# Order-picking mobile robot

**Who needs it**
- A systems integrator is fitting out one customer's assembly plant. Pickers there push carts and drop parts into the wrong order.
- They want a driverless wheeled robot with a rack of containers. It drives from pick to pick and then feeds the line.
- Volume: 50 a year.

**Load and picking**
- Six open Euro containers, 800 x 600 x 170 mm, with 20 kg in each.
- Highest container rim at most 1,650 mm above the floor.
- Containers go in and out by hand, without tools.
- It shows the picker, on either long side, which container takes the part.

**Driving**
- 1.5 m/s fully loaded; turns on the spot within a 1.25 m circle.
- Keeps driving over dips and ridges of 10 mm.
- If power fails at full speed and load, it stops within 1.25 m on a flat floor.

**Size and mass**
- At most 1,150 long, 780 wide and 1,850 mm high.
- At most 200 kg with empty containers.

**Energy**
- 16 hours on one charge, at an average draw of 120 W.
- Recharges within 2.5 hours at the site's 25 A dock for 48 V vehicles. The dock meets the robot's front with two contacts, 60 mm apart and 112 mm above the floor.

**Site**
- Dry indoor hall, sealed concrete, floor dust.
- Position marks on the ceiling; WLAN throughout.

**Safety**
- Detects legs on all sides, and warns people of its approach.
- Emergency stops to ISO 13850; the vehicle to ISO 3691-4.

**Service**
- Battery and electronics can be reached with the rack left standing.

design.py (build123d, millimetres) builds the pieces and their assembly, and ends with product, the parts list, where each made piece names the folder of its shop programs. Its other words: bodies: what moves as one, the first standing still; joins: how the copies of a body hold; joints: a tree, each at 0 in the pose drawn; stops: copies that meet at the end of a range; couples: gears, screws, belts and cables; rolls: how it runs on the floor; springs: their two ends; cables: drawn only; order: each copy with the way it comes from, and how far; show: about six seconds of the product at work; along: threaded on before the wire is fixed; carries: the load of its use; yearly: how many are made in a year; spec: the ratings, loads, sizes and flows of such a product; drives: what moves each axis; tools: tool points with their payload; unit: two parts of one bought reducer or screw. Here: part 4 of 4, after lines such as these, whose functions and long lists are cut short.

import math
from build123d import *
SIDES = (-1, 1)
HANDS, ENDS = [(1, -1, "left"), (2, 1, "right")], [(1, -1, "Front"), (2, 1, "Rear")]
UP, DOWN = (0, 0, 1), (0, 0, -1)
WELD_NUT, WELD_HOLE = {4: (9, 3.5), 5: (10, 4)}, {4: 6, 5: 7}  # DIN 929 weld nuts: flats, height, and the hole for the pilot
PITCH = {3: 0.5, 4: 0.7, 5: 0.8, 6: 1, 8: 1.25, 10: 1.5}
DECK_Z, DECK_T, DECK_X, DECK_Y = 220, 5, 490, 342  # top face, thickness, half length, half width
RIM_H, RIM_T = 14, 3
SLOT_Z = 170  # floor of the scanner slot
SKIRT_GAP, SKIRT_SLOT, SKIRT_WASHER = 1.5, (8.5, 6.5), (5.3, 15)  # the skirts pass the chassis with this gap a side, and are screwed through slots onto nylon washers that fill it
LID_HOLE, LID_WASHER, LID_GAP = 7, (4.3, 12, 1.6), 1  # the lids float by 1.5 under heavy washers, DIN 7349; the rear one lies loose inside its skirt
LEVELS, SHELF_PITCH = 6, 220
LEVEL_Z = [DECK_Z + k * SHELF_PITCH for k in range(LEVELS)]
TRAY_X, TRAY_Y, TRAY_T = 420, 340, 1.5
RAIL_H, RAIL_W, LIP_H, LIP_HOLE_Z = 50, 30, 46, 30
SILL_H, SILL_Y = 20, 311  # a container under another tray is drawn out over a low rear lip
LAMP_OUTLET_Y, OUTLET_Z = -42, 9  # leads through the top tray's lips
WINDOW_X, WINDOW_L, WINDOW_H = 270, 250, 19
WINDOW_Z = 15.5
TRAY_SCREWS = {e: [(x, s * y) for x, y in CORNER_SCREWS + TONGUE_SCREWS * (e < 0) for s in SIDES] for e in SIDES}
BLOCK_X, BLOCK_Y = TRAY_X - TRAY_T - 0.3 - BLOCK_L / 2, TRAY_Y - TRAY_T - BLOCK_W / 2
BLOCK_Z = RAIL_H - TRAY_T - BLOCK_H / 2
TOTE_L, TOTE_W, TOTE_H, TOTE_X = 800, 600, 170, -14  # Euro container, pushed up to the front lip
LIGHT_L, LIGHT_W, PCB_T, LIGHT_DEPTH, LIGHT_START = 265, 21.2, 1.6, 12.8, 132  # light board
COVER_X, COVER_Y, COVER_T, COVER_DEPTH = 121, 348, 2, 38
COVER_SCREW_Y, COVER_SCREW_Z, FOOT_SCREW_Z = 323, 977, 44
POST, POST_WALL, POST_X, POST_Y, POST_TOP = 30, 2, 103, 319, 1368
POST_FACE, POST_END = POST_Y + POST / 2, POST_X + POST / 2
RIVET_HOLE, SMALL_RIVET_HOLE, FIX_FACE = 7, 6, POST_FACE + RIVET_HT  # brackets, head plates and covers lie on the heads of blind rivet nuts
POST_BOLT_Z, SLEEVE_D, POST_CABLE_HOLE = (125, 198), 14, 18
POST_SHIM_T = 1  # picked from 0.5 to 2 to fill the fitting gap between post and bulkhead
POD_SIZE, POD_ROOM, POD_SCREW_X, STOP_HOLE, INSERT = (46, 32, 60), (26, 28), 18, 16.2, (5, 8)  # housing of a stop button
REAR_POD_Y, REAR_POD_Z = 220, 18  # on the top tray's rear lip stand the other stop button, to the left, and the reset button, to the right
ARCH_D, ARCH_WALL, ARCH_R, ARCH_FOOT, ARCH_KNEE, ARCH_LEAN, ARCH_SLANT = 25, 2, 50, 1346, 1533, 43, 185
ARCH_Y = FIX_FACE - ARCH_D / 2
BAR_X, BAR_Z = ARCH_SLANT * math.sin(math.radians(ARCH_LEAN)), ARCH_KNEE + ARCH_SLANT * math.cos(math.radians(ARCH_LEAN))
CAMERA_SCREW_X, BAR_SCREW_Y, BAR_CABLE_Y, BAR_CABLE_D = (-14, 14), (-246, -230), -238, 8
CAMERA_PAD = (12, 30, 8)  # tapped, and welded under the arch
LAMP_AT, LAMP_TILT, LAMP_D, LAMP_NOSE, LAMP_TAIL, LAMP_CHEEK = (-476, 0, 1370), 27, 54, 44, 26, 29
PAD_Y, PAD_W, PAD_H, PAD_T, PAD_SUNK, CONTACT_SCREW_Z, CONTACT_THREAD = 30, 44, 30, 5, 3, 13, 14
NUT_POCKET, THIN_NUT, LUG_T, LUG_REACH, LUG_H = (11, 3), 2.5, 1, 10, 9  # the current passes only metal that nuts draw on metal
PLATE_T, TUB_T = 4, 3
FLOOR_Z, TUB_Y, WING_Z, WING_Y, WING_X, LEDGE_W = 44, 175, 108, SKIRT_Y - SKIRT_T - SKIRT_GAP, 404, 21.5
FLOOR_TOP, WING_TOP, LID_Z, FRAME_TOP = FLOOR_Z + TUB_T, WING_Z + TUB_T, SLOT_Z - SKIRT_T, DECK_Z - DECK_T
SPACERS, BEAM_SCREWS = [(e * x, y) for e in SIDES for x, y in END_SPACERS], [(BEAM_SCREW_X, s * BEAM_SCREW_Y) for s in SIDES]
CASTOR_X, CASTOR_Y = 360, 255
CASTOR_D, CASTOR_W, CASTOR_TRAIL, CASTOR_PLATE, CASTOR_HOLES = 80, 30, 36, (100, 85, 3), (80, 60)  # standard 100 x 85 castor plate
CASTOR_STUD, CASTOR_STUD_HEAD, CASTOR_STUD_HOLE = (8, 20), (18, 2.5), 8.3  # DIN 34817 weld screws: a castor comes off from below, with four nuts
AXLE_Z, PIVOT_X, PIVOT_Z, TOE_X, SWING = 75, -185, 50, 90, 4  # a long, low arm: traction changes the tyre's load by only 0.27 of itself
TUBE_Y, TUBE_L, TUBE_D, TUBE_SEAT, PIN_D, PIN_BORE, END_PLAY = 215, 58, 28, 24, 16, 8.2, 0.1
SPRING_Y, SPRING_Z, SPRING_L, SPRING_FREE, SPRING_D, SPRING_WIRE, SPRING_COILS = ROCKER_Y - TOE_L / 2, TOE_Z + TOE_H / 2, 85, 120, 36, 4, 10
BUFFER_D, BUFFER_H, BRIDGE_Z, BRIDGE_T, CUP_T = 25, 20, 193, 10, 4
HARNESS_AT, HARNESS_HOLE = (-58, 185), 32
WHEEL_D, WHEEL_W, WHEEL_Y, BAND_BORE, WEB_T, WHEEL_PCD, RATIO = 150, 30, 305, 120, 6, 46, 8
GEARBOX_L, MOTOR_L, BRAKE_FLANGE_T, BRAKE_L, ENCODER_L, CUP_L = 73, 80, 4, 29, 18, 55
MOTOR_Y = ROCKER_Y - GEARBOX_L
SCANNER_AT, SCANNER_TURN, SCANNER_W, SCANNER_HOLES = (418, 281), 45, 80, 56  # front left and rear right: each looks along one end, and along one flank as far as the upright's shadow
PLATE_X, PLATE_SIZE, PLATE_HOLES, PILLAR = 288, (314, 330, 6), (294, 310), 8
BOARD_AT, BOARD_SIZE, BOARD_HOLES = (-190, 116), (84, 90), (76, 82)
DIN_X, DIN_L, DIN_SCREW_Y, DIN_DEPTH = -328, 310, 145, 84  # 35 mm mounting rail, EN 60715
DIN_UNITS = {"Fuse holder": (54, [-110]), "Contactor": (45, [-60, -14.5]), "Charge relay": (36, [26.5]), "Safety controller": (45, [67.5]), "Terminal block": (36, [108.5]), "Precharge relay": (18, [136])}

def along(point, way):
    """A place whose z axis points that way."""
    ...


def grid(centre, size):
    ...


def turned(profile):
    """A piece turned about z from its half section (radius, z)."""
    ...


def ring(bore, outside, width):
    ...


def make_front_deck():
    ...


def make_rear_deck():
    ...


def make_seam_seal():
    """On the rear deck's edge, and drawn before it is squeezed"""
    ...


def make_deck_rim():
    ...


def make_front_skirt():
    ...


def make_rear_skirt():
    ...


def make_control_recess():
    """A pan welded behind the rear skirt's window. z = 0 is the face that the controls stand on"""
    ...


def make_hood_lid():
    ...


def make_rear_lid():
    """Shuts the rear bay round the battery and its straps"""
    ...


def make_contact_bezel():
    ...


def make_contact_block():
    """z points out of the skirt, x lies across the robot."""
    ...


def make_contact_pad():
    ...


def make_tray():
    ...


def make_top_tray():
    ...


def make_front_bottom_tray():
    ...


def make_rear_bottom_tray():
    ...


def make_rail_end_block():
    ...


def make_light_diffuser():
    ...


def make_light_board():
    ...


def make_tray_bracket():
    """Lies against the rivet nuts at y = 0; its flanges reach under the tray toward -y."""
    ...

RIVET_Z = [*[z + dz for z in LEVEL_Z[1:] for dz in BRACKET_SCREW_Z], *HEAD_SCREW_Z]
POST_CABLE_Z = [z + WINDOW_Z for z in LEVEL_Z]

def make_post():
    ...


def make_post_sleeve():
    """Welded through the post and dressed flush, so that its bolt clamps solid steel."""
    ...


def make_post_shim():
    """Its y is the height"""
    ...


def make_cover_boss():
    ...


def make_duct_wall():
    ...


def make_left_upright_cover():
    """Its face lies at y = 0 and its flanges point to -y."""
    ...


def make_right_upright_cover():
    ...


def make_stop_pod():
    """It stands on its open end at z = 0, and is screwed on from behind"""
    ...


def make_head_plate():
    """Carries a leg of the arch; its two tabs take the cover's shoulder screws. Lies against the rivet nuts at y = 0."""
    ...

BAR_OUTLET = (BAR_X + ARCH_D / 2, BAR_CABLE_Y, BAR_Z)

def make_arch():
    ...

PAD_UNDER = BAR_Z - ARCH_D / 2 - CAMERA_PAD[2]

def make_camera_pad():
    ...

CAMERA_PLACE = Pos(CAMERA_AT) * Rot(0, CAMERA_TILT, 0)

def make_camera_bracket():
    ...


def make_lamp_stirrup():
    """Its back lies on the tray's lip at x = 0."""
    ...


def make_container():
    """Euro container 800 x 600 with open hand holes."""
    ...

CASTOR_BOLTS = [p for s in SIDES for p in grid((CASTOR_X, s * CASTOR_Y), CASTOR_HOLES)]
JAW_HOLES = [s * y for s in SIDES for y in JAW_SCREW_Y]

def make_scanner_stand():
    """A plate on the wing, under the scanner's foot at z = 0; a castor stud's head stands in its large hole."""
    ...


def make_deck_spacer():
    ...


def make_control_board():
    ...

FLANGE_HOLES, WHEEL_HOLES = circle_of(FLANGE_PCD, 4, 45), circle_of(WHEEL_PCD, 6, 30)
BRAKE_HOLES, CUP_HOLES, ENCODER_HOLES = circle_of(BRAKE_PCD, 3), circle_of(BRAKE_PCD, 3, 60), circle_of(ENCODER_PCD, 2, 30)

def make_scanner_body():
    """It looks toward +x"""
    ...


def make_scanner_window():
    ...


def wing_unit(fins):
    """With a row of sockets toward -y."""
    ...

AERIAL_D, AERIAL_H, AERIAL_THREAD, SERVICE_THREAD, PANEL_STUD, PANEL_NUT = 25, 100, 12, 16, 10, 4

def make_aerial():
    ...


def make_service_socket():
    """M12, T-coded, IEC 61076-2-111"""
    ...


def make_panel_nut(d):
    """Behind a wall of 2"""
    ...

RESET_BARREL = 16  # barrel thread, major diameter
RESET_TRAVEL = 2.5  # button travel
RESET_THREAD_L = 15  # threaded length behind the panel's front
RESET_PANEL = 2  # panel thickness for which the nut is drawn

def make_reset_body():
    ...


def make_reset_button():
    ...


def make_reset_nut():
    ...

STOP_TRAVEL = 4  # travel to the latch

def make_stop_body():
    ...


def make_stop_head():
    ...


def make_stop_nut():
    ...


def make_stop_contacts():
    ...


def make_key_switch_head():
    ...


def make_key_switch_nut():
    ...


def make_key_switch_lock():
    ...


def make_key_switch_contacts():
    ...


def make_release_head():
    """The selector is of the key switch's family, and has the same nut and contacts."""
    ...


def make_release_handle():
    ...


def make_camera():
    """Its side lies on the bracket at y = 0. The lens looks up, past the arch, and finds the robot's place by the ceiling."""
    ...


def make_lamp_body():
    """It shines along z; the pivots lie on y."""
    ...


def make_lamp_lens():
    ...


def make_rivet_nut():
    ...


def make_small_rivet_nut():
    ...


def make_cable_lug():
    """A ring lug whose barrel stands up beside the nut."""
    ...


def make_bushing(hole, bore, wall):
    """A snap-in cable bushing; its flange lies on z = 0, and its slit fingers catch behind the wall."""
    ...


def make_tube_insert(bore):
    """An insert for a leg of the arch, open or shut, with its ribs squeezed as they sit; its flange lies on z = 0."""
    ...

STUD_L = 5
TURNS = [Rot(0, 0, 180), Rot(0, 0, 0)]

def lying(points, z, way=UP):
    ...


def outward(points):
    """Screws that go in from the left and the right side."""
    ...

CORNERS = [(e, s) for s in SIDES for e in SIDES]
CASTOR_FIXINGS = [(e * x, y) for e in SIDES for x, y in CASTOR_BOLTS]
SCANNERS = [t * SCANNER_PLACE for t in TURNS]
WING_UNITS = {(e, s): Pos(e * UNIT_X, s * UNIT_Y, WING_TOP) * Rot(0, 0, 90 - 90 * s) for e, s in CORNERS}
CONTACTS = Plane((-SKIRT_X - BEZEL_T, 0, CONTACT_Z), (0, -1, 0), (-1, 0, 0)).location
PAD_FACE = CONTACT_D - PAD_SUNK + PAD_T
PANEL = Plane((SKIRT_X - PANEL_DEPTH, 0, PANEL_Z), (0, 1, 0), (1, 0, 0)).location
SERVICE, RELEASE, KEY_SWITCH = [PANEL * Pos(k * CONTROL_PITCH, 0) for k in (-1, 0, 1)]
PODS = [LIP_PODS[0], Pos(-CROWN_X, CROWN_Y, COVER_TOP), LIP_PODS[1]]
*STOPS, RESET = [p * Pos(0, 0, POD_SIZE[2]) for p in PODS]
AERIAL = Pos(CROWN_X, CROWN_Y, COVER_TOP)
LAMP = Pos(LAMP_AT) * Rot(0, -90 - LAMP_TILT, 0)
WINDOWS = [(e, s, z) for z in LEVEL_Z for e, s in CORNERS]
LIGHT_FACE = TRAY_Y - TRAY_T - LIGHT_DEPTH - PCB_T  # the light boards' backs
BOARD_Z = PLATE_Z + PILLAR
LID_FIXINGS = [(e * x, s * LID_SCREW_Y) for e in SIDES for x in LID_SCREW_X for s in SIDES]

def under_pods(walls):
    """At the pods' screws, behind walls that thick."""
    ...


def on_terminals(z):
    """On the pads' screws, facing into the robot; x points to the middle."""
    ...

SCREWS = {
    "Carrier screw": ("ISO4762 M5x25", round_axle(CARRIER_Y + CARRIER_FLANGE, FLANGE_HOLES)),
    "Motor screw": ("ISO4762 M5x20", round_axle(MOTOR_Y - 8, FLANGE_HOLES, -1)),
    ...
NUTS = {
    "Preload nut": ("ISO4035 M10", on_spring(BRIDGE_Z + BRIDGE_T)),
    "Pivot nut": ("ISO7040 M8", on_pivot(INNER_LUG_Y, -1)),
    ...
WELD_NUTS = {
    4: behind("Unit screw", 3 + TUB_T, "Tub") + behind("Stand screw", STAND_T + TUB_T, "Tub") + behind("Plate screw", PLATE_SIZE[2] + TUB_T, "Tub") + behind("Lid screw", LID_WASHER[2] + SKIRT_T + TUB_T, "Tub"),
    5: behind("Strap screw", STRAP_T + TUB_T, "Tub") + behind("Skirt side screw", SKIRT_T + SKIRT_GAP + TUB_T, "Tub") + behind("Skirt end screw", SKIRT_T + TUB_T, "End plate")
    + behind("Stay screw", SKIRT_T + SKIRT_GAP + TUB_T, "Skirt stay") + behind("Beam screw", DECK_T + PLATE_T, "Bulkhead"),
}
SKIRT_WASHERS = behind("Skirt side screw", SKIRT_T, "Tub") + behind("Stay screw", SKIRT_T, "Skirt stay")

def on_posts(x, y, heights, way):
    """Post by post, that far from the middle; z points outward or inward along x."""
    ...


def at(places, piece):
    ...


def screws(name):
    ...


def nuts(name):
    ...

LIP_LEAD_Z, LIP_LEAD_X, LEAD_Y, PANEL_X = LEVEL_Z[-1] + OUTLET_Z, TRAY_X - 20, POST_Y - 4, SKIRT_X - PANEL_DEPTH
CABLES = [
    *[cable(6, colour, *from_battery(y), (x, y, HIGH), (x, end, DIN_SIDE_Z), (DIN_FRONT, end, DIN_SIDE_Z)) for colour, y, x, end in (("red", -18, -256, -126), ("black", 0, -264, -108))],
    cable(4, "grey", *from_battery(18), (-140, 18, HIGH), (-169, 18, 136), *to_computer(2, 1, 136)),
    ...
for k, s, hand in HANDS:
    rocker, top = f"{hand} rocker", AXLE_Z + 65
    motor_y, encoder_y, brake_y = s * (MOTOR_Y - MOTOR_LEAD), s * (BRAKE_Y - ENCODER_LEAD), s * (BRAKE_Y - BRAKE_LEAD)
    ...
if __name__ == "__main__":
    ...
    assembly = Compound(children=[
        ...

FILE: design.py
        Pos(*BOARD_AT, BOARD_Z) * make_control_board(),  # Control board-1
        *screws("Board screw"),  # Board screw
        *at([WING_UNITS[-1, s] for s in SIDES], wing_unit(7)),  # Servo amplifier
        WING_UNITS[1, -1] * wing_unit(5),  # Converter-1
        WING_UNITS[1, 1] * wing_unit(0),  # Radio-1
        *screws("Unit screw"),  # Unit screw
        *at(SCANNERS, make_scanner_stand()),  # Scanner stand
        *at(SCANNERS, make_scanner_body()),  # Laser scanner
        *at(SCANNERS, make_scanner_window()),  # Scanner window
        *screws("Scanner screw"),  # Scanner screw
        *screws("Stand screw"),  # Stand screw
        TURNS[0] * make_front_skirt(),  # Front skirt-1
        TURNS[0] * Pos(0, 0, LID_Z) * make_hood_lid(),  # Hood lid-1
        CONTACTS * make_contact_bezel(),  # Contact bezel-1
        CONTACTS * make_contact_block(),  # Contact block-1
        *at([CONTACTS * Pos(s * PAD_Y, 0, PAD_FACE) for s in SIDES], make_contact_pad()),  # Contact pad
        *screws("Pad screw"),  # Pad screw
        *nuts("Pad nut"),  # Pad nut
        *nuts("Block nut"),  # Block nut
        *at(on_terminals(-THIN_NUT), make_cable_lug()),  # Cable lug
        *nuts("Terminal nut"),  # Terminal nut
        *screws("Contact block screw"),  # Contact block screw
        TURNS[1] * Pos(0, 0, LID_Z) * make_rear_lid(),  # Rear lid-1
        *at(lying(LID_FIXINGS, SLOT_Z), ring(*LID_WASHER)),  # Lid washer
        *screws("Lid screw"),  # Lid screw
        TURNS[1] * make_rear_skirt(),  # Rear skirt-1
        PANEL * make_control_recess(),  # Control recess-1
        *at([p for p, _ in SKIRT_WASHERS], ring(*SKIRT_WASHER, SKIRT_GAP)),  # Skirt washer
        *screws("Skirt end screw"),  # Skirt end screw
        *screws("Skirt side screw"),  # Skirt side screw
        *screws("Stay screw"),  # Stay screw
        *at(PODS[:2], make_stop_pod()),  # Stop pod
        PODS[2] * make_stop_pod(),  # Reset pod-1
        *at(under_pods((0, 0, 0)), turned([(2, 0), (INSERT[0] / 2, 0), (INSERT[0] / 2, -INSERT[1]), (2, -INSERT[1])])),  # Pod insert
        *screws("Pod screw"),  # Pod screw
        *at(STOPS, make_stop_body()),  # Stop button body
        *at(STOPS, make_stop_head()),  # Stop button head
        *at(STOPS, make_stop_nut()),  # Stop button nut
        *at(STOPS, make_stop_contacts()),  # Stop button contacts
        RESET * make_reset_body(),  # Reset button body-1
        RESET * make_reset_button(),  # Reset button head-1
        RESET * make_reset_nut(),  # Reset button nut-1
        KEY_SWITCH * make_key_switch_head(),  # Key switch body-1
        KEY_SWITCH * make_key_switch_lock(),  # Key switch head-1
        KEY_SWITCH * make_key_switch_nut(),  # Key switch nut-1
        KEY_SWITCH * make_key_switch_contacts(),  # Key switch contacts-1
        RELEASE * make_release_head(),  # Brake release body-1
        RELEASE * make_release_handle(),  # Brake release head-1
        RELEASE * make_key_switch_nut(),  # Brake release nut-1
        RELEASE * make_key_switch_contacts(),  # Brake release contacts-1
        SERVICE * make_service_socket(),  # Service socket-1
        SERVICE * make_panel_nut(SERVICE_THREAD),  # Service socket nut-1
        *at(lying(SPACERS, 0), make_deck_spacer()),  # Deck spacer
        *screws("Spacer screw"),  # Spacer screw
        TURNS[0] * Pos(0, 0, DECK_Z) * make_front_deck(),  # Front deck-1
        TURNS[1] * Pos(0, 0, DECK_Z) * make_rear_deck(),  # Rear deck-1
        *at([t * Pos(0, 0, FRAME_TOP - RIM_H) for t in TURNS], make_deck_rim()),  # Deck rim
        Pos(0, 0, DECK_Z) * make_seam_seal(),  # Seam seal-1
        *screws("Deck screw"),  # Deck screw
        *screws("Beam screw"),  # Beam screw
        *at([Pos(e * POST_X, s * POST_Y, 0) * TURNS[s > 0] for e, s in CORNERS], make_post()),  # Post
        *at([t * Pos(0, POST_FACE - POST + 2 * POST_WALL, 0) for t in TURNS], make_duct_wall()),  # Duct wall
        *at(outward([(e * POST_X, POST_FACE, z) for e in SIDES for z in RIVET_Z]), make_rivet_nut()),  # Rivet nut
        *at(on_posts(POST_END, COVER_SCREW_Y, [COVER_SCREW_Z], 1), make_small_rivet_nut()),  # Small rivet nut
        *at(on_posts(POST_END - POST, POST_Y, POST_BOLT_Z, 1), make_post_sleeve()),  # Post sleeve
        *at(on_posts(POST_END - POST, POST_Y, POST_CABLE_Z, -1) + on_posts(POST_END, POST_Y, POST_CABLE_Z, 1), make_bushing(POST_CABLE_HOLE, POST_CABLE_HOLE - 2, POST_WALL)),  # Post bushing
        *at([Plane((e * (POST_END + POST_SHIM_T / 2), s * POST_Y, 0), (0, 1, 0), (1, 0, 0)).location for e, s in CORNERS], make_post_shim()),  # Post shim
        *screws("Post bolt"),  # Post bolt
        *nuts("Post nut"),  # Post nut
        TURNS[0] * Pos(0, 0, DECK_Z) * make_front_bottom_tray(),  # Front bottom tray-1
        TURNS[1] * Pos(0, 0, DECK_Z) * make_rear_bottom_tray(),  # Rear bottom tray-1
        *screws("Bottom tray screw"),  # Bottom tray screw
        *at([Pos(0, 0, z) for z in LEVEL_Z[1:-1]], make_tray()),  # Tray
        Pos(0, 0, LEVEL_Z[-1]) * make_top_tray(),  # Top tray-1
        *at([t * Pos(0, FIX_FACE, z) for z in LEVEL_Z[1:] for t in TURNS], make_tray_bracket()),  # Tray bracket
        *screws("Tray screw"),  # Tray screw
        *screws("Bracket screw"),  # Bracket screw
        *at([Pos(e * BLOCK_X, s * BLOCK_Y, z + BLOCK_Z) * TURNS[s > 0] for e, s, z in WINDOWS], make_rail_end_block()),  # Rail end block
        *screws("Rail side screw"),  # Rail side screw
        *screws("Rail top screw"),  # Rail top screw
        *at([Plane((e * WINDOW_X, s * (TRAY_Y - TRAY_T), z + WINDOW_Z), (1, 0, 0), (0, -s, 0)).location for e, s, z in WINDOWS], make_light_diffuser()),  # Light diffuser
        *at([Plane((e * LIGHT_START, s * LIGHT_FACE, z + WINDOW_Z), (e, 0, 0), (0, s, 0)).location for e, s, z in WINDOWS], make_light_board()),  # Light board
        *at([t * Pos(0, FIX_FACE, 0) for t in TURNS], make_head_plate()),  # Head plate
        Pos(0, 0, 0) * make_arch(),  # Arch-1
        along((0, -ARCH_Y, ARCH_FOOT), DOWN) * make_tube_insert(17),  # Arch bushing-1
        along((0, ARCH_Y, ARCH_FOOT), DOWN) * make_tube_insert(0),  # Arch plug-1
        along(BAR_OUTLET, (1, 0, 0)) * make_bushing(BAR_CABLE_D, 6, ARCH_WALL + 1),  # Outlet bushing-1
        *at([along((x, y, LIP_LEAD_Z), (-1, 0, 0)) for x, y in ((-TRAY_X, LAMP_OUTLET_Y), *[(TRAY_X - TRAY_T, s * REAR_POD_Y) for s in SIDES])], make_bushing(BAR_CABLE_D, 6, TRAY_T)),  # Lip bushing
        Pos(BAR_X, BAR_CABLE_Y, PAD_UNDER + CAMERA_PAD[2] / 2) * make_camera_pad(),  # Camera pad-1
        *screws("Head screw"),  # Head screw
        Pos(0, 0, 0) * make_camera_bracket(),  # Camera bracket-1
        CAMERA_PLACE * make_camera(),  # Camera-1
        *screws("Camera screw"),  # Camera screw
        *screws("Arch screw"),  # Arch screw
        Pos(-TRAY_X, 0, LEVEL_Z[-1] + LIP_HOLE_Z) * make_lamp_stirrup(),  # Lamp stirrup-1
        *screws("Stirrup bolt"),  # Stirrup bolt
        *nuts("Stirrup nut"),  # Stirrup nut
        LAMP * make_lamp_body(),  # Spot lamp-1
        LAMP * make_lamp_lens(),  # Spot lamp lens-1
        *screws("Lamp screw"),  # Lamp screw
        *at(outward([(e * POST_X, POST_FACE, FOOT_SCREW_Z) for e in SIDES]), make_cover_boss()),  # Cover boss
        TURNS[0] * Pos(0, COVER_Y, 0) * make_left_upright_cover(),  # Left upright cover-1
        TURNS[1] * Pos(0, COVER_Y, 0) * make_right_upright_cover(),  # Right upright cover-1
        PODS[1] * make_bushing(BAR_CABLE_D, 6, COVER_T),  # Cover bushing-1
        AERIAL * make_aerial(),  # Aerial-1
        AERIAL * make_panel_nut(AERIAL_THREAD),  # Aerial nut-1
        *screws("Cover foot screw"),  # Cover foot screw
        *screws("Cover side screw"),  # Cover side screw
        *screws("Cover shoulder screw"),  # Cover shoulder screw
        *at([Pos(TOTE_X, 0, z + TRAY_T) for z in LEVEL_Z], make_container()),  # Euro container
    ])


# ---------------------------------------------------------------- pieces
def made(name, material, finish):
    return {name: {"folder": name.lower().replace(" ", "_"), "material": material, "finish": finish}}


def bought(name, material, finish, grams, threads=()):
    return {"bought": name, "material": material, "finish": finish, "grams": grams, **({"threads": list(threads)} if threads else {})}


def thread(d, start, end, male=False, pitch=None):
    return {"male": male, "d": d, "pitch": pitch or PITCH[d], "from": list(start), "to": list(end)}


def tapped(d, points, low, high):
    return [thread(d, (*p, low), (*p, high)) for p in points]


def panel_switch(name, sold_as, d, pitch, barrel, nut, head, grams):
    """barrel and nut: where their threads begin and end; head: its material and finish."""
    parts = (("body", ("pa6", "black plastic"), [thread(d, (0, 0, barrel[0]), (0, 0, barrel[1]), True, pitch)]), ("head", head, []),
             ("nut", ("pa6", "grey plastic"), [thread(d, (0, 0, nut[0]), (0, 0, nut[1]), False, pitch)]), ("contacts", ("pa6", "grey plastic"), []))
    return {f"{name} {part}": bought(sold_as, *look, g, threads) for (part, look, threads), g in zip(parts, grams)}


STEEL, SHEET, ALLOY, ALLOY_SHEET, STAINLESS = "mild steel S235", "steel DC01", "aluminium 6061-T6", "aluminium 5052-H32", "stainless steel 304"
BLACK, RED, GREY = "black paint", "#b3161c paint", "#55585f paint"
MOTOR = "brushless servo motor 48 V 300 W, 60 flange, 0.95 N m, 3000 rpm, second shaft end"
GEARBOX = "planetary gearbox 60, 8 : 1, 18 N m, keyed shaft 14, clamp hub 14"
BRAKE, ENCODER = "spring-applied brake 1.5 N m, 24 V 11 W, bore 8, 56 x 33, with a hardened steel friction flange", "sin/cos safety kit encoder 38, 1024 periods, with commutation tracks, 5 V, bore 8"
CASTOR = "swivel castor, top plate 100 x 85, 80 x 30 polyurethane, 120 kg"
SCANNER, SPOT = "safety laser scanner 270 degrees, 24 V 6 W", "blue LED warning spot lamp 24 V 5 W"
STUB, SOCKET = "WLAN stub aerial 25 x 100, 2.4 and 5 GHz, two ports, M12 stud", "M12 panel socket, T-coded, 4 poles 63 V 12 A, M16 thread"
PUSH, CONNECTOR = "panel push button 16 mm, momentary, flush, 3 A, lit 24 V", "keyed power connector with a latch, 2 poles 60 V 45 A, flanged socket and cable plug"
PIECES = {
    **{k: v for name in ("Bulkhead", "Spine", "Pivot lug", "Spring bridge", "Wiring arm", "Tub", "End plate", "Skirt stay", "Post", "Post sleeve", "Post stop", "Cover boss", "Tray bracket", "Camera bracket") for k, v in made(name, STEEL, BLACK).items()},
    **{k: v for name in ("Battery tray", "Front skirt", "Rear skirt", "Hood lid", "Rear lid", "Entry jaw", "Duct wall", "Control recess") for k, v in made(name, SHEET, BLACK).items()},
    **{k: v for name in ("Bearing carrier", "Outer spacer", "Inner spacer", "Wheel hub", "Toe block", "Spring cup", "Deck spacer") for k, v in made(name, ALLOY, "aluminium").items()},
    **made("Rocker", STEEL, "zinc steel"), **made("Pivot tube", STEEL, "zinc steel"), **made("Battery strap", SHEET, "zinc steel"), **made("Lamp stirrup", STEEL, "zinc steel"),
    **made("Pivot pin", "stainless steel 303", "stainless steel"), **made("Axle", "steel C45", "blackened steel"), **made("Suspension spring", "spring steel", "blackened steel"),
    **made("Brake cover", "PA12", "black plastic"), **made("Stop pod", "PA12", "yellow plastic"), **made("Electronics plate", ALLOY_SHEET, "aluminium"), **made("Scanner stand", ALLOY_SHEET, "aluminium"),
    **made("Contact block", "acetal (POM)", "black plastic"), **made("Contact pad", "copper", "nickel"), **made("Contact bezel", STAINLESS, "stainless steel"), **made("Post shim", STAINLESS, "stainless steel"),
    **made("Front deck", ALLOY_SHEET, RED), **made("Rear deck", ALLOY_SHEET, RED), **made("Deck rim", ALLOY_SHEET, RED), **made("Left upright cover", ALLOY_SHEET, RED), **made("Right upright cover", ALLOY_SHEET, RED),
    **{k: v for name in ("Tray", "Top tray", "Front bottom tray", "Rear bottom tray") for k, v in made(name, STEEL, GREY).items()},
    **{k: v for name in ("Front entry seal", "Rear entry seal", "Lead seal") for k, v in made(name, "rubber", "black rubber").items()},
    "Reset pod": {"folder": "stop_pod", "material": "PA12", "finish": "black plastic"},
    **made("Camera pad", STAINLESS, "stainless steel"), **made("Rail end block", "acetal (POM)", "#55585f plastic"), **made("Light diffuser", "PC", "white plastic"),
    **made("Light board", "FR4", "white plastic"), **made("Control board", "FR4", "green plastic"), **made("Arch", STAINLESS, "polished stainless steel"), **made("Head plate", STAINLESS, "stainless steel"),
    **{name: {"bought": standard, "finish": "zinc steel"} for name, (standard, _) in {**SCREWS, **NUTS}.items()},
    "Pod insert": {"bought": "INSERT M4x8"},
    "Rivet nut": bought("blind rivet nut M5, flat head, sheet 0.5-3, steel", "zinc steel", "zinc steel", 1.96, [thread(5, (0, 0, -6.5), (0, 0, -12))]),
    **{name: bought(f"ribbed insert for 25 x 2 tube, {kind}", "HDPE", "black plastic", 1.2) for name, kind in (("Arch bushing", "open"), ("Arch plug", "shut"))},
    **{f"{name} bushing": bought(f"snap-in cable bushing, hole {hole}, wall {wall}, nylon", "PA6", "black plastic", grams)
       for name, hole, wall, grams in (("Post", POST_CABLE_HOLE, POST_WALL, 0.35), ("Spine", HARNESS_HOLE, PLATE_T, 1), ("Outlet", BAR_CABLE_D, ARCH_WALL + 1, 0.12), ("Lip", BAR_CABLE_D, TRAY_T, 0.09), ("Cover", BAR_CABLE_D, COVER_T, 0.1))},
    "Wheel bearing outer ring": {"bought": "BEARING 6005"}, "Wheel bearing inner ring": {"bought": "BEARING 6005"},
    "Small rivet nut": bought("blind rivet nut M4, flat head, sheet 0.5-3, steel", "zinc steel", "zinc steel", 1.38, [thread(4, (0, 0, -5.5), (0, 0, -10))]),
    **{name: bought(f"hexagon weld nut DIN 929 M{d}, unplated", STEEL, BLACK, grams, tapped(d, [(0, 0)], -0.6, WELD_NUT[d][1])) for name, d, grams in (("Small weld nut", 4, 1.6), ("Weld nut", 5, 2.2))},
    "Castor stud": bought("weld screw DIN 34817 M8 x 20, steel 8.8, unplated", STEEL, "bright steel", 12, [thread(CASTOR_STUD[0], (0, 0, -2), (0, 0, -CASTOR_STUD[1]), True)]),
    "Lid washer": bought("heavy washer DIN 7349 M4, 12 x 1.6, zinc steel", STEEL, "zinc steel", 1.2), "Skirt washer": bought("self-adhesive nylon spacer washer 5.3 x 15, 1 to 2 thick", "PA6", "black plastic", 0.3),
    "Seam seal": bought("self-adhesive closed-cell EPDM foam strip 5 x 3", "foam", "black rubber", 1.5),
    "Board standoff": bought(f"hexagon standoff M3 x {PILLAR}, stud {STUD_L}", STEEL, "zinc steel", 1.5, [thread(3, (0, 0, 0), (0, 0, -STUD_L), True), thread(3, (0, 0, PILLAR), (0, 0, 1))]),
    "Pivot shim": bought("shim washer 8.4 x 24, 0.5 to 1.5 thick", "steel C45", "bright steel", 3.1), "Cable lug": bought("ring lug M5 for 6 mm2, 90 degrees, 40 A", "copper", "tin-plated copper", 3),
    "Strap foam": bought("self-adhesive EPDM foam strip 25 x 5", "foam", "black rubber", 5), "End clamp": bought("end clamp for a 35 mm rail", "PA6", "grey plastic", 12),
    "Lead pad": bought("self-adhesive EPDM foam strip 25 x 5", "foam", "black rubber", 0.4),
    "Cable tie": {**bought("cable tie 3.6 x 140, nylon, 180 N", "pa66", "natural white nylon", 0.71), "flexible": True},
    "Pivot bush": bought("flanged composite bush 16 x 18 x 12, flange 24", "mild steel strip with sintered bronze and PTFE lining", "tin-plated steel", 6.3),
    "Bore circlip": {**bought("bore circlip DIN 472 47 x 1.75, groove 49.5 x 1.85", "spring steel", "blackened spring steel", 6.5), "flexible": True},
    "Axle circlip": {**bought("shaft circlip DIN 471 25 x 1.2, groove 23.9 x 1.3", "spring steel", "blackened spring steel", 1.8), "flexible": True},
    "Axle seal": bought("rotary shaft seal 30 x 47 x 7, type A, nbr", "rubber", "black rubber", 16),
    "Axle key": bought("parallel key DIN6885 A 5 x 5 x 25, steel C45", "steel C45", "bright steel", 4.7),
    "Bump stop": bought("rubber buffer 25 x 20, stud M6 x 18", "rubber", "black rubber", 22, [thread(6, (0, 0, 0), (0, 0, -18), True)]),
    "Tyre": bought("polyurethane press-on tyre 150 x 30, steel band, bore 120, 200 kg", "polyurethane on steel", "#6b2d20 plastic", 500),
    "Gearbox housing": bought(GEARBOX, ALLOY, "blackened steel", 620, tapped(5, FLANGE_HOLES, -10, 0) + tapped(5, FLANGE_HOLES, -GEARBOX_L, 15 - GEARBOX_L)),
    "Gearbox planet carrier": bought(GEARBOX, "steel C45", "bright steel", 280), "Gearbox sun shaft": bought(GEARBOX, "steel C45", "bright steel", 120),
    "Motor case": bought(MOTOR, ALLOY, BLACK, 300, tapped(3, BRAKE_HOLES, -MOTOR_L, 8 - MOTOR_L)),
    "Motor stator": bought(MOTOR, "copper", "copper", 480), "Motor rotor": bought(MOTOR, "steel C45", "bright steel", 310),
    "Motor front bearing": bought(MOTOR, "bearing steel 100Cr6", "bright steel", 45), "Motor rear bearing": bought(MOTOR, "bearing steel 100Cr6", "bright steel", 12),
    "Brake body": bought(BRAKE, STEEL, "zinc steel", 310, tapped(3, CUP_HOLES + ENCODER_HOLES, -BRAKE_L, 11 - BRAKE_L)), "Brake disc": bought(BRAKE, STEEL, "blackened steel", 25),
    "Brake flange": bought(BRAKE, "steel C45", "bright steel", 67),
    "Encoder head": bought(ENCODER, "PC", "black plastic", 18), "Encoder disc": bought(ENCODER, ALLOY, "aluminium", 5),
    "Castor plate": bought(CASTOR, STEEL, "zinc steel", 295), "Castor fork": bought(CASTOR, STEEL, "zinc steel", 256), "Castor wheel": bought(CASTOR, "polyurethane", "#6b2d20 plastic", 150),
    "Battery": bought("lithium iron phosphate battery pack 51.2 V 45 Ah, 60 A, with 80 A fuse, protection board, thermistors, a remote on input and two sunk handles", "aluminium", "#24509a paint", 19000),
    "Computer": bought("fanless navigation computer 24 V 25 W, four network ports, RS-232, two CAN, two USB", ALLOY, "aluminium", 900),
    "Network switch": bought("industrial network switch 24 V 2 W, five ports, two of them with 24 V 12 W power injection", ALLOY, "dark grey paint", 220),
    "Charge diode": bought("MOSFET ideal diode module 80 V 60 A, 2 milliohms, with an insulated aluminium base", ALLOY, "aluminium", 110),
    "Charge socket": bought(CONNECTOR, "PC", "red plastic", 25), "Charge plug": bought(CONNECTOR, "PC", "red plastic", 22),
    "Inertial sensor": bought("inertial sensor, USB, 5 V 0.3 W", ALLOY, "orange paint", 25),
    "Mounting rail": bought("DIN rail 35 x 7.5, 310 long", STEEL, "zinc steel", 105),
    "Fuse holder": bought("clip-on fuse holder, 80 V, 4 ways and a negative bar: drives 20 A, charge 32 A, service socket 10 A, converter 5 A", "PA6", "light grey plastic", 220),
    "Contactor": bought("clip-on contactor, 2 poles 60 V 50 A, coil 24 V 2 W, mirror contact", "PA6", "grey plastic", 330),
    "Charge relay": bought("clip-on relay, 2 poles 60 V 40 A, coil 48 V 1 W", "PA6", "light grey plastic", 200),
    "Precharge relay": bought("clip-on precharge relay, 2 poles 60 V, with a 47 ohm resistor, coil 24 V 1 W", "PA6", "light grey plastic", 90),
    "Safety controller": bought("clip-on safety controller, two channels, with a speed monitor for two axes, a monitored reset input, and two monitored two-pole brake outputs of 2 A with Zener clamps on coded plugs, 24 V 3 W", "PA6", "yellow plastic", 260),
    "Terminal block": bought("clip-on distribution terminal block 24 V 20 A, two inputs with diodes", "PA6", "blue plastic", 140),
    "Servo amplifier": bought("servo amplifier 48 V, 10 A, 25 A peak, with safe torque off, a 24 V logic input and an encoder output", ALLOY, "aluminium", 350),
    "Converter": bought("DC converter 48 V to 24 V, 150 W", ALLOY, "aluminium", 400), "Radio": bought("WLAN client with two aerial sockets, 24 V 4 W", ALLOY, "dark grey paint", 250),
    "Aerial": bought(STUB, "ABS", "black plastic", 60, [thread(AERIAL_THREAD, (0, 0, 0), (0, 0, -PANEL_STUD), True, 1)]),
    "Service socket": bought(SOCKET, "brass C360", "nickel", 22, [thread(SERVICE_THREAD, (0, 0, 0), (0, 0, -PANEL_STUD), True, 1.5)]),
    **{name: bought(unit, "brass C360", "nickel", grams, [thread(d, (0, 0, -2), (0, 0, -2 - PANEL_NUT), False, pitch)])
       for name, unit, d, pitch, grams in (("Aerial nut", STUB, AERIAL_THREAD, 1, 3.7), ("Service socket nut", SOCKET, SERVICE_THREAD, 1.5, 5))},
    "Laser scanner": bought(SCANNER, ALLOY, BLACK, 700, tapped(4, grid((0, 0), (SCANNER_HOLES, SCANNER_HOLES)), 0, 10)), "Scanner window": bought(SCANNER, "PC", "black plastic", 100),
    "Camera": bought("positioning camera, 24 V 3 W over its network cable", ALLOY, BLACK, 180, [thread(4, (x, 0, 0), (x, -9, 0)) for x in CAMERA_SCREW_X]),
    "Spot lamp": bought(SPOT, ALLOY, BLACK, 200, [thread(5, (0, s * LAMP_CHEEK, 0), (0, s * (LAMP_CHEEK - 11), 0)) for s in SIDES]), "Spot lamp lens": bought(SPOT, "PC", "#20283a plastic", 12),
    **panel_switch("Stop button", "emergency stop button 16 mm, 30 mm head, twist release, 2 NC", 16, 1, (-9.5, -0.5), (-5.9, -2), ("pa6", "red plastic"), (5, 6, 1.5, 5)),
    **panel_switch("Key switch", "panel key switch 22 mm, 2 positions, maintained, 1 NO + 1 NC", 22, 1.5, (-2, -16), (-2, -6.87), ("zinc alloy", "chrome"), (12, 24, 2.5, 31)),

    **panel_switch("Brake release", "panel selector switch 22 mm, 2 positions, maintained, 1 NO + 1 NC", 22, 1.5, (-2, -16), (-2, -6.87), ("pa6", "blue plastic"), (12, 7, 2.5, 31)),
    "Reset button body": bought(PUSH, STAINLESS, "stainless steel", 13.7, [thread(RESET_BARREL, (0, 0, 0), (0, 0, -RESET_THREAD_L), True, 1)]), "Reset button head": bought(PUSH, STAINLESS, "stainless steel", 2.3),
    "Reset button nut": bought(PUSH, "brass C360", "nickel", 2.4, [thread(RESET_BARREL, (0, 0, -RESET_PANEL), (0, 0, -RESET_PANEL - 3), False, 1)]),
    "Euro container": bought("Euro container 800 x 600 x 170, open hand holes", "PP", "#7d8083 plastic", 3300),
}
PIECES["Spring bridge"]["threads"] = tapped(10, [(0, 0)], 0, BRIDGE_T)


# ---------------------------------------------------------------- bodies, joins and joints
def nth(name, k, each=1):
    """The k-th set of that many copies."""
    return [f"{name}-{each * (k - 1) + i + 1}" for i in range(each)]


def some(k, *names):
    return [f"{name}-{k}" for name in names]


CASTOR_NAMES = [f"{'front' if e < 0 else 'rear'} {'left' if s < 0 else 'right'} castor" for e, s in CORNERS]
MOTOR_PARTS = ("Motor case", "Motor stator", "Motor front bearing", "Motor rear bearing")
BODIES, JOINTS, JOINS = {"frame": ["Bulkhead-1"]}, [], []
for k, s, hand in HANDS:
    BODIES[f"{hand} rocker"] = [
        *some(k, "Rocker", "Pivot tube", "Pivot bush", "Toe block", "Bump stop", "Bearing carrier", "Wheel bearing outer ring", "Outer spacer", "Bore circlip", "Axle seal"),
        *some(k, "Gearbox housing", *MOTOR_PARTS, "Brake flange", "Brake body", "Encoder head", "Brake cover"), *some(k + 2, "Pivot bush", "Wheel bearing outer ring"),
        *[c for name, each in (("Toe screw", 2), ("Carrier screw", 4), ("Motor screw", 4), ("Brake screw", 3), ("Encoder screw", 2), ("Brake cover screw", 3), ("Lead seal", 2)) for c in nth(name, k, each)]]
    BODIES[f"{hand} wheel"] = [*some(k, "Axle", "Wheel hub", "Tyre", "Wheel bearing inner ring", "Inner spacer", "Axle circlip", "Axle key", "Gearbox planet carrier"), f"Wheel bearing inner ring-{k + 2}", *nth("Wheel screw", k, 6)]
    BODIES[f"{hand} rotor"] = some(k, "Motor rotor", "Gearbox sun shaft", "Brake disc", "Encoder disc")
    JOINTS += [{"name": f"{hand} suspension", "type": "hinge", "on": "frame", "moves": f"{hand} rocker", "at": [PIVOT_X, s * (TUBE_Y + TUBE_L / 2), PIVOT_Z], "axis": [0, -1, 0], "range": [-SWING, SWING]},
               {"name": f"{hand} wheel", "type": "hinge", "on": f"{hand} rocker", "moves": f"{hand} wheel", "at": [0, s * WHEEL_Y, AXLE_Z], "axis": [0, -1, 0]},
               {"name": f"{hand} rotor", "type": "hinge", "on": f"{hand} rocker", "moves": f"{hand} rotor", "at": [0, s * MOTOR_Y, AXLE_Z], "axis": [0, -1, 0]}]
    JOINS += [[*some(k, *pair), "weld"] for pair in (("Spring bridge", "Spine"), ("Wiring arm", "Spine"), ("Tub", "Bulkhead"), ("End plate", "Tub"), ("Pivot tube", "Rocker"))]
    JOINS += [[f"Spine-{k}", "Bulkhead-1", "weld"], [f"Spine-{k}", "Bulkhead-2", "weld"], [f"Spring bridge-{k}", "Bulkhead-2", "weld"]]
    JOINS += [[f"Pivot lug-{n}", host, "weld"] for n in (k, k + 2) for host in ("Bulkhead-1", "Tub-1")] + [[insert, f"Stop pod-{k}", "press"] for insert in nth("Pod insert", k, 2)]
    JOINS += [[f"Deck rim-{k}", f"{ENDS[k - 1][2]} deck-1", "weld"], [f"Head plate-{k}", "Arch-1", "weld"], *[[f"Duct wall-{k}", post, "weld"] for post in nth("Post", k, 2)]]
    JOINS += [[*pair, "glue"] for pair in zip(nth(f"{ENDS[k - 1][2]} entry seal", 1, 2), nth("Entry jaw", k, 2))] + [[seal, f"Brake cover-{k}", "glue"] for seal in nth("Lead seal", k, 2)]
    JOINS += [[*some(k, "Strap foam", "Battery strap"), "glue"], [*some(k, "Spine bushing", "Spine"), "snap"], [*some(k, "Lead pad", "Wiring arm"), "glue"], [*some(k, "Cable tie", "Wiring arm"), "tie"]]
    JOINS += [[f"{part}-{n}", f"{seat}-{k}", "press"] for n in (k, k + 2) for part, seat in (("Pivot bush", "Pivot tube"), ("Wheel bearing outer ring", "Bearing carrier"), ("Wheel bearing inner ring", "Axle"))]
    JOINS += [[*some(k, a, b), how] for a, b, how in (("Axle seal", "Bearing carrier", "press"), ("Tyre", "Wheel hub", "press"), ("Gearbox sun shaft", "Motor rotor", "clamp"))]
for k, ((e, s), name) in enumerate(zip(CORNERS, CASTOR_NAMES), 1):
    BODIES[f"{name} fork"], BODIES[f"{name} wheel"] = [f"Castor fork-{k}"], [f"Castor wheel-{k}"]
    JOINTS += [{"name": f"{name} swivel", "type": "hinge", "on": "frame", "moves": f"{name} fork", "at": [e * CASTOR_X, s * CASTOR_Y, WING_Z], "axis": [0, 0, 1]},
               {"name": f"{name} wheel", "type": "hinge", "on": f"{name} fork", "moves": f"{name} wheel", "at": [e * CASTOR_X + CASTOR_TRAIL, s * CASTOR_Y, CASTOR_D / 2], "axis": [0, -1, 0]}]
    JOINS += [[f"{piece}-{k}", f"{host}-{1 if e < 0 else 2}", "weld"] for piece, host in (("Skirt stay", "Tub"), ("Post stop", "Bulkhead"))]
    JOINS += [[piece, f"Post-{k}", "weld"] for piece in [*nth("Post sleeve", k, 2), f"Cover boss-{k}"]]
    JOINS += [[nut, f"Post-{k}", "crimp"] for nut in [*nth("Rivet nut", k, len(RIVET_Z)), f"Small rivet nut-{k}"]]  # drawn before their necks fold
    JOINS += [[bushing, f"Post-{k}", "snap"] for n in (k, k + 4) for bushing in nth("Post bushing", n, LEVELS)]
for name, head, place, kind, way, travel in (("rear stop", "Stop button head-1", STOPS[0], "slide", -1, [0, STOP_TRAVEL]), ("upper stop", "Stop button head-2", STOPS[1], "slide", -1, [0, STOP_TRAVEL]),
                                             ("key", "Key switch head-1", KEY_SWITCH, "hinge", 1, [-90, 0]), ("brake release", "Brake release head-1", RELEASE, "hinge", 1, [-90, 0]),
                                             ("reset", "Reset button head-1", RESET, "slide", -1, [0, RESET_TRAVEL])):
    BODIES[name] = [head]
    JOINTS.append({"name": name, "type": kind, "on": "frame", "moves": name, "at": list(place.position), "axis": [way * round(v) for v in Plane(place).z_dir], "range": travel})
GEAR = ["End clamp-1", *[c for name, (_, ys) in DIN_UNITS.items() for c in nth(name, 1, len(ys))], "End clamp-2"]
NUT_HOSTS = [(f"{name}-{n}", place, host) for name, d in (("Small weld nut", 4), ("Weld nut", 5)) for n, (place, host) in enumerate(WELD_NUTS[d], 1)]
JOINS += [["Battery tray-1", "Tub-2", "weld"], ["Hood lid-1", "Front skirt-1", "weld"], ["Control recess-1", "Rear skirt-1", "weld"], ["Camera pad-1", "Arch-1", "weld"], *[[nut, host, "weld"] for nut, _, host in NUT_HOSTS]]
JOINS += [["Arch bushing-1", "Arch-1", "press"], ["Arch plug-1", "Arch-1", "press"], ["Outlet bushing-1", "Arch-1", "snap"]]
JOINS += [["Cover bushing-1", "Right upright cover-1", "snap"], *[[bushing, "Top tray-1", "snap"] for bushing in nth("Lip bushing", 1, 3)]]
JOINS += [[stud, f"Tub-{k}", "weld"] for k, _, _ in ENDS for stud in nth("Castor stud", k, len(CASTOR_BOLTS))]  # projection welds
JOINS += [[f"Skirt washer-{n}", host, "glue"] for n, (_, host) in enumerate(SKIRT_WASHERS, 1)]
JOINS += [["Seam seal-1", "Rear deck-1", "glue"], *[[insert, "Reset pod-1", "press"] for insert in nth("Pod insert", 3, 2)]]
JOINS += [[unit, "Mounting rail-1", "clamp"] for unit in GEAR]


def tray_at(k, e):
    """The tray of that level, at that end."""
    return f"{ENDS[e > 0][2]} bottom tray-1" if k == 1 else "Top tray-1" if k == LEVELS else f"Tray-{k - 1}"


for k in range(1, LEVELS + 1):
    JOINS += [[f"Euro container-{k}", tray, "rests"] for tray in sorted({tray_at(k, e) for e in SIDES})]
    for n, (e, _) in enumerate(CORNERS, 4 * k - 3):
        JOINS += [[f"Light diffuser-{n}", tray_at(k, e), "glue"], [*some(n, "Light board", "Light diffuser"), "snap"]]


# ---------------------------------------------------------------- order of assembly
def put(copies, way=UP, travel=40):
    return {"put": [copies] if isinstance(copies, str) else copies, "from": list(way), "travel": travel}


def group(name, steps, way=UP, travel=200, path=None):
    return [{"group": name, "steps": [{"put": steps[0]}, *steps[1:]]}, {"put": [f"@{name}"], "path": path} if path else put(f"@{name}", way, travel)]


def with_nuts(host, way):
    """A piece of the chassis that gets its weld nuts first."""
    steps = [put(nut, [round(v) for v in Plane(place).z_dir], 12) for nut, place, its_host in NUT_HOSTS if its_host == host]
    return group(f"{host} with nuts", [[host], *steps], way, 80)


def fasten(name, numbers=None, travel=50):
    """Screws or nuts, each along its own axis."""
    places, ways = {**SCREWS, **NUTS}[name][1], {}
    for n in numbers or range(1, len(places) + 1):
        ways.setdefault(tuple(round(v, 4) + 0 for v in Plane(places[n - 1]).z_dir), []).append(f"{name}-{n}")
    return [put(copies, way, travel) for way, copies in ways.items()]


def share(name, k, each):
    return fasten(name, range(each * (k - 1) + 1, each * k + 1))


def drive_steps(k, s):
    out, back = (0, s, 0), (0, -s, 0)
    rings = [some(n, "Wheel bearing outer ring", "Wheel bearing inner ring") for n in (k, k + 2)]
    return [
        [f"Rocker-{k}"], put(f"Pivot tube-{k}", back), put(f"Pivot bush-{k}", back), put(f"Pivot bush-{k + 2}", out), put(f"Pivot pin-{k}", out, 70),
        *group(f"hub {k}", [[f"Bearing carrier-{k}"], put(rings[0], out, 50), put(some(k, "Outer spacer", "Inner spacer"), out), put(rings[1], out), put(f"Bore circlip-{k}", out), put(f"Axle seal-{k}", out),
                            put(f"Axle-{k}", out, 60), put(f"Axle circlip-{k}", back)], out, 30),
        *group(f"gearbox {k}", [some(k, "Gearbox housing", "Gearbox planet carrier", "Gearbox sun shaft"), put(f"Axle key-{k}", (-s, 0, 0), 20)], back, 60), *share("Carrier screw", k, 4),
        put(some(k, *MOTOR_PARTS, "Motor rotor"), back), *share("Motor screw", k, 4), put(some(k, "Brake flange", "Brake body", "Brake disc"), back, 60), *share("Brake screw", k, 3),
        put(some(k, "Encoder head", "Encoder disc"), back), *share("Encoder screw", k, 2),
        *group(f"brake cover {k}", [[f"Brake cover-{k}"], *[put(seal, out, 50) for seal in nth("Lead seal", k, 2)]], back, 70), *share("Brake cover screw", k, 3),
        put(f"Toe block-{k}", back), *share("Toe screw", k, 2), put(f"Bump stop-{k}"),
        *group(f"wheel {k}", [[f"Wheel hub-{k}"], put(f"Tyre-{k}", back)], out, 40), *share("Wheel screw", k, 6)]


def switch_steps(name, way, k=1, deep=20):
    back = [-v for v in way]
    return [put(some(k, f"{name} body", f"{name} head"), way), put(f"{name} nut-{k}", back, deep), put(f"{name} contacts-{k}", back, deep)]


def pod_steps(k, way):
    back = [-v for v in way]
    return [*group(f"stop {k}", [[f"Stop pod-{k}"], put(nth("Pod insert", k, 2), back), *switch_steps("Stop button", way, k, POD_SIZE[2] + 10)], way, 40), *fasten("Pod screw", [2 * k - 1, 2 * k], 20)]


def reset_steps(way=(1, 0, 0), back=(-1, 0, 0)):
    button = [put(some(1, "Reset button body", "Reset button head"), way), put("Reset button nut-1", back, POD_SIZE[2] + 10)]
    return [*group("reset", [["Reset pod-1"], put(nth("Pod insert", 3, 2), back), *button], way, 40), *fasten("Pod screw", [5, 6], 20)]


def entry_steps(half):
    """The lower (1) or the upper (2) jaws, each with its seal."""
    steps = []
    for k, e, end in ENDS:
        n = 2 * (k - 1) + half
        steps += [*group(f"entry {n}", [[f"Entry jaw-{n}"], put(f"{end} entry seal-{half}", (e, 0, 0))], (e, 0, 0), 20), *share("Entry screw", n, len(JAW_HOLES))]
    return steps


def light_steps(k, ends):
    steps = []
    for n, (e, s) in enumerate(CORNERS, 4 * k - 3):
        if e in ends:
            steps += [{"put": [f"Rail end block-{n}"], "path": [[-5 * e, 0, 0], [0, -40 * s, 0]]}, *fasten("Rail side screw", [n]), *fasten("Rail top screw", [n])]
            steps += [{"put": [f"Light diffuser-{n}"], "path": [[0, -2 * s, 0], [0, 0, 4], [0, -40 * s, 0]]}, put(f"Light board-{n}", (0, -s, 0))]
    return steps


def level_steps(k):
    """The brackets go onto the posts from outside, and the tray is lowered onto them."""
    brackets = [put(f"Tray bracket-{2 * k - 4 + n}", (0, s, 0), 60) for n, s, _ in HANDS]
    tray = group(f"level {k}", [[tray_at(k, 1)], *light_steps(k, SIDES)], UP, POST_TOP + 20 - LEVEL_Z[k - 1])
    return [*brackets, *share("Bracket screw", k - 1, 8), *tray, *share("Tray screw", k - 1, 8)]


def deck_steps(k, e, end):
    first = 1 + len(TRAY_SCREWS[-1]) * (e > 0)
    return [[f"{end} deck-1"], put(f"Deck rim-{k}", DOWN), *[put("Seam seal-1", (-1, 0, 0))] * (e > 0), put(tray_at(1, e)), *fasten("Bottom tray screw", range(first, first + len(TRAY_SCREWS[e]))), *light_steps(1, [e])]


def upright_steps(k, s):
    out, posts = (0, s, 0), list(enumerate(SIDES, 2 * k - 1))
    steps = [[f"Duct wall-{k}"], put(nth("Post", k, 2), out), *[put(nth("Post sleeve", n, 2), (e, 0, 0)) for n, e in posts], put(nth("Cover boss", k, 2), out), put(nth("Rivet nut", k, 2 * len(RIVET_Z)), out)]
    return steps + [step for n, e in posts for step in (put([f"Small rivet nut-{n}", *nth("Post bushing", n + 4, LEVELS)], (e, 0, 0)), put(nth("Post bushing", n, LEVELS), (-e, 0, 0)))]


def pad_steps(k):
    return group(f"pad {k}", [[f"Contact pad-{k}"], *fasten("Pad screw", [k]), *fasten("Pad nut", [k])], (-1, 0, 0), 60)


# The base is closed before the trays go on. Battery, hood, rear panel, rear lid and decks go in by the ways that they take for service under the rack.
ORDER = [
    {"put": ["Spine-1"]}, *with_nuts("Bulkhead-1", (-1, 0, 0)), put("Spine-2", (1, 0, 0)), *with_nuts("Bulkhead-2", (1, 0, 0)), put(nth("Spring bridge", 1, 2)), put(nth("Wiring arm", 1, 2), UP, 80), put(nth("Post stop", 1, 4), UP, 120),
    *[step for name in ("Tub", "End plate") for k, e, _ in ENDS for step in with_nuts(f"{name}-{k}", (e, 0, 0))], put(nth("Pivot lug", 1, 4), DOWN, 90),
    *[step for stay in nth("Skirt stay", 1, 4) for step in with_nuts(stay, DOWN)], put("Battery tray-1", UP, 180),
    put(nth("Castor stud", 1, len(CASTOR_FIXINGS))),
    *entry_steps(1), *[put(f"Skirt washer-{n}", (0, math.copysign(1, p.position.Y), 0), 10) for n, (p, _) in enumerate(SKIRT_WASHERS, 1)], *[put(f"Spine bushing-{k}", (0, s, 0), 20) for k, s, _ in HANDS],
    # Springs and drives go in with the chassis on its back.
    *fasten("Preload screw"), put(nth("Spring cup", 1, 2), DOWN, 160), *fasten("Preload nut"), put(nth("Suspension spring", 1, 2), DOWN, 160),
    *[step for k, s, hand in HANDS for step in (*group(f"{hand} drive", drive_steps(k, s), DOWN, 130), put(f"Pivot shim-{k}", DOWN, 60))],
    *fasten("Pivot screw", travel=90), *fasten("Pivot nut", travel=15), *fasten("Droop bolt", travel=25), *fasten("Droop nut", travel=25),
    *[put(some(k, "Castor plate", "Castor fork", "Castor wheel"), DOWN, 80) for k in range(1, 5)],
    *[{"put": [f"Castor nut-{n}"], "path": [[0, 0, -15], [0, math.copysign(20, y - math.copysign(CASTOR_Y, y)), 0], [0, 0, -110]]} for n, (_, y) in enumerate(CASTOR_FIXINGS, 1)],
    *[step for k, s, hand in HANDS for step in (*group(f"{hand} upright", upright_steps(k, s), (0, s, 0), 60), put(nth("Post shim", k, 2), (0, s, 0)))], *fasten("Post bolt", travel=60), *fasten("Post nut", travel=15),
    *group("electronics", [["Electronics plate-1"], put(some(1, "Computer", "Network switch", "Charge diode", "Charge socket", "Charge plug", "Inertial sensor", "Mounting rail")),
                           put(nth("Board standoff", 1, 4)), *fasten("Module screw"), *fasten("Mounting rail screw"), put("Control board-1"), *fasten("Board screw"), *[put(unit, (0, 1, 0), DIN_L + 20) for unit in GEAR]]), *fasten("Plate screw"),
    put([*nth("Servo amplifier", 1, 2), "Converter-1", "Radio-1"], UP, 110), *fasten("Unit screw"),
    *[step for k in (1, 2) for step in group(f"scanner {k}", [[f"Scanner stand-{k}"], put(some(k, "Laser scanner", "Scanner window")), *share("Scanner screw", k, 4)])], *fasten("Stand screw"),
    put(nth("Deck spacer", 1, len(SPACERS)), UP, 110), *fasten("Spacer screw"),
    # The made-up harness is drawn through the open windows with its plugs, laid on the lower seals and tied to the wiring arms; then the upper jaws close on it.
    put(nth("Lead pad", 1, 2), UP, 80), {"put": nth("Cable tie", 1, 2), "in_place": "tied"}, *entry_steps(2),
    {"put": ["Battery-1"], "path": [[0, 0, 125], [400, 0, 0]]},
    *[step for k in (1, 2) for step in group(f"strap {k}", [[f"Battery strap-{k}"], put(f"Strap foam-{k}", DOWN, 110)], path=[[0, 0, 110], [400, 0, 0]])], *fasten("Strap screw"),
    *group("hood", [["Front skirt-1"], put("Hood lid-1"), put("Contact bezel-1", (-1, 0, 0)), put("Contact block-1", (-1, 0, 0)), *fasten("Contact block screw"), *pad_steps(1), *pad_steps(2),
                    *fasten("Block nut"), put(nth("Cable lug", 1, 2), (1, 0, 0)), *fasten("Terminal nut")], path=[[0, 0, 50], [-400, 0, 0]]),
    *group("rear panel", [["Rear skirt-1"], put("Control recess-1", (-1, 0, 0)), *[step for name in ("Key switch", "Brake release") for step in switch_steps(name, (1, 0, 0))],
                          put("Service socket-1", (1, 0, 0), 60), put("Service socket nut-1", (-1, 0, 0), 20)], (1, 0, 0), 400),
    *fasten("Skirt end screw"), *fasten("Skirt side screw"), *fasten("Stay screw"),
    {"put": ["Rear lid-1"], "path": [[0, 0, 50], [400, 0, 0]]}, put(nth("Lid washer", 1, len(LID_FIXINGS))), *fasten("Lid screw"),
    *[step for k, e, end in ENDS for step in group(f"{end.lower()} deck", deck_steps(k, e, end), path=[[0, 0, 1], [e * 520, 0, 0]])], *fasten("Deck screw"), *fasten("Beam screw"),
    *[step for k in range(2, LEVELS + 1) for step in level_steps(k)],
    *group("arch", [["Arch-1"], *[put(f"Head plate-{k}", (0, s, 0)) for k, s, _ in HANDS], put("Camera pad-1", DOWN), put(some(1, "Arch bushing", "Arch plug"), DOWN), put("Outlet bushing-1", (1, 0, 0)),
                    *group("camera", [["Camera bracket-1"], put("Camera-1", (0, -1, 0)), *fasten("Camera screw")], DOWN, 30), *fasten("Arch screw")], UP, 80), *fasten("Head screw"),
    put(nth("Lip bushing", 1, 3), (-1, 0, 0)), *pod_steps(1, (1, 0, 0)), *reset_steps(),
    put("Lamp stirrup-1", (-1, 0, 0)), *fasten("Stirrup bolt"), *fasten("Stirrup nut"), put(some(1, "Spot lamp", "Spot lamp lens"), (-1, 0, 0), 60), *fasten("Lamp screw"),
    put("Left upright cover-1", (0, -1, 0), 60),
    *group("right cover", [["Right upright cover-1"], put(some(1, "Cover bushing", "Aerial")), put("Aerial nut-1", DOWN, 20), *pod_steps(2, UP)], (0, 1, 0), 60),
    *fasten("Cover foot screw"), *fasten("Cover side screw"), *fasten("Cover shoulder screw"),
    *[{"put": [f"Euro container-{k}"], "path": [[0, 0, (SILL_H if k < LEVELS else LIP_H) + 0.5], [TOTE_L + 60, 0, 0]]} for k in range(1, LEVELS + 1)],
]


product = {
    "name": "Order-picking mobile robot with a six-level rack",
    "yearly": 50,
    "pieces": PIECES,
    "bodies": BODIES,
    "joins": JOINS,
    "joints": JOINTS,
    "stops": [{"joint": f"{hand} suspension", "at": way * SWING, "between": some(k, *pair)} for k, _, hand in HANDS for way, pair in ((1, ("Bump stop", "Spring cup")), (-1, ("Toe block", "Droop bolt")))],
    "couples": [{"follows": f"{hand} rotor", "drive": f"{hand} wheel", "ratio": RATIO, "between": some(k, "Gearbox sun shaft", "Gearbox planet carrier"), "unit": True} for k, _, hand in HANDS],
    "springs": [{"copy": f"Suspension spring-{k}", "from": [f"{hand} rocker", [TOE_X, s * SPRING_Y, SPRING_Z]], "to": ["frame", [TOE_X, s * SPRING_Y, SPRING_Z + SPRING_L]]} for k, s, hand in HANDS],
    # 0.95 and 2.85 N m at the motor, through 8 : 1 at 95%; 1146 degrees a second are 1.5 m/s. The peak is for sills: the amplifiers ramp at 1 m/s2 at most, and the empty robot's castors stay down to 2.4.
    "drives": [{"joint": f"{hand} wheel", "by": some(k, "Motor stator", "Motor rotor"), "rated": 7.2, "peak": 21.6, "speed": 1146, "brake": True} for k, _, hand in HANDS],
    "rolls": {"along": [-1, 0, 0], "wheels": [[f"{hand} wheel", f"Tyre-{k}"] for k, _, hand in HANDS] + [[f"{name} wheel", f"Castor wheel-{k}"] for k, name in enumerate(CASTOR_NAMES, 1)]},
    "tools": [{"on": tray_at(k, -1), "at": [TOTE_X, 0, z + TOTE_H / 2], "payload_kg": 20} for k, z in enumerate(LEVEL_Z, 1)],
    "carries": [{"on": [f"Euro container-{k}"], "newtons": 200} for k in range(1, LEVELS + 1)],
    # Rails and what hangs on them:
    #   48 V, battery, 60 A behind its own fuse: fuse 20 A, two two-pole contactors in series, two servo amplifiers (4 A rated and 12 A peak each), each by a 7 mm cable to its motor (7.5 A, 22 A peak).
    #     The precharge relay bridges the second contactor with 47 ohms (1.2 A) for a second before that one shuts.
    #   48 V charge, contact pads, 25 A: charge plug, two-pole charge relay, ideal diode (1.3 W), fuse 32 A, battery. The coil is fed by the dock, through an opening contact of the safety controller:
    #     so a flat or tripped pack charges, and off the dock the pads are dead.
    #   Service socket: one pair charges the pack through a 10 A fuse; the other brings 24 V from outside to the terminal block's second input, so that the brakes open without the pack.
    #   24 V, converter behind a 5 A fuse, 6 A: terminal block, then computer, network switch, safety controller and control board.
    #     The safety controller feeds brakes, scanners and the amplifiers' logic; the switch feeds radio and camera over their network cables.
    #   5 V, converter on the control board, 2 A: its processor and two chains of twelve light boards. A lit level takes 0.64 A in one colour; more than two are dimmed to share 1.6 A.
    #   Encoders: 5 V and signals from their amplifiers, which pass the sin/cos pairs on to the safety controller. It trips at 1.6 m/s, and picks the scanners' fields by speed and direction.
    #   The computer's four network ports: both amplifiers, front scanner (for the map) and the switch. The switch's other four: rear scanner, safety controller, radio and camera.
    #     The battery is on the computer's CAN, the inertial sensor on its USB, and the control board on its RS-232. Spot lamp, 0.2 A, and sounder: control board.
    #   Brakes, 24 V 0.46 A each: each by a lead and a coded plug of its own, straight from its own output of the safety controller, which switches plus and minus, tests both by pulses and reads back the current.
    #     One stuck switch or one short to 24 V still drops that brake, and bars the next start. A 36 V Zener clamp lets the coil drop quickly. No brake current passes the control board.
    #   Two scanners: safety controller inputs. The amplifiers ramp down under its watch; then it gives safe torque off and drops both brakes. The contactors stay shut.
    #     Each upright shades a wedge of its flank. So after every halt the safety controller allows only 400 straight on at 0.3 m/s, which brings both wedges into the fields, before it allows a turn.
    #   Two stop buttons, overspeed or a missed ramp: it gives safe torque off at once, and drops both brakes and both contactors.
    #   Reset button: safety controller input, with its lamp. After such a stop, after switching on and after a brake release, nothing re-arms until it is pressed and let go again (ISO 13850).
    #   Key switch and brake release: each has a closing contact, looped at the safety controller to the battery's remote on input, and an opening one that the controller reads.
    #     With the key off the drives are cut, and the controller holds the battery on for 30 s while the computer shuts down.
    #     The brake release stays where it is turned: it wakes the battery, and the controller opens the brakes while the contactors stay open.
    "cables": CABLES,
    "order": ORDER,
    "show": [{"move": {"roll": 900}, "seconds": 2}, {"light": True, "seconds": 1},
             {"move": {"left suspension": SWING, "right suspension": -0.2}, "seconds": 0.5}, {"move": {"left suspension": 0, "right suspension": SWING}, "seconds": 0.5},
             {"move": {"right suspension": 0, **{f"{name} swivel": 180 for name in CASTOR_NAMES}}, "seconds": 1}, {"move": {"roll": 0}, "seconds": 2}],
    "spec": {"grams": 175000, "volts": 48, "watts": 120, "run_hours": 16},
}
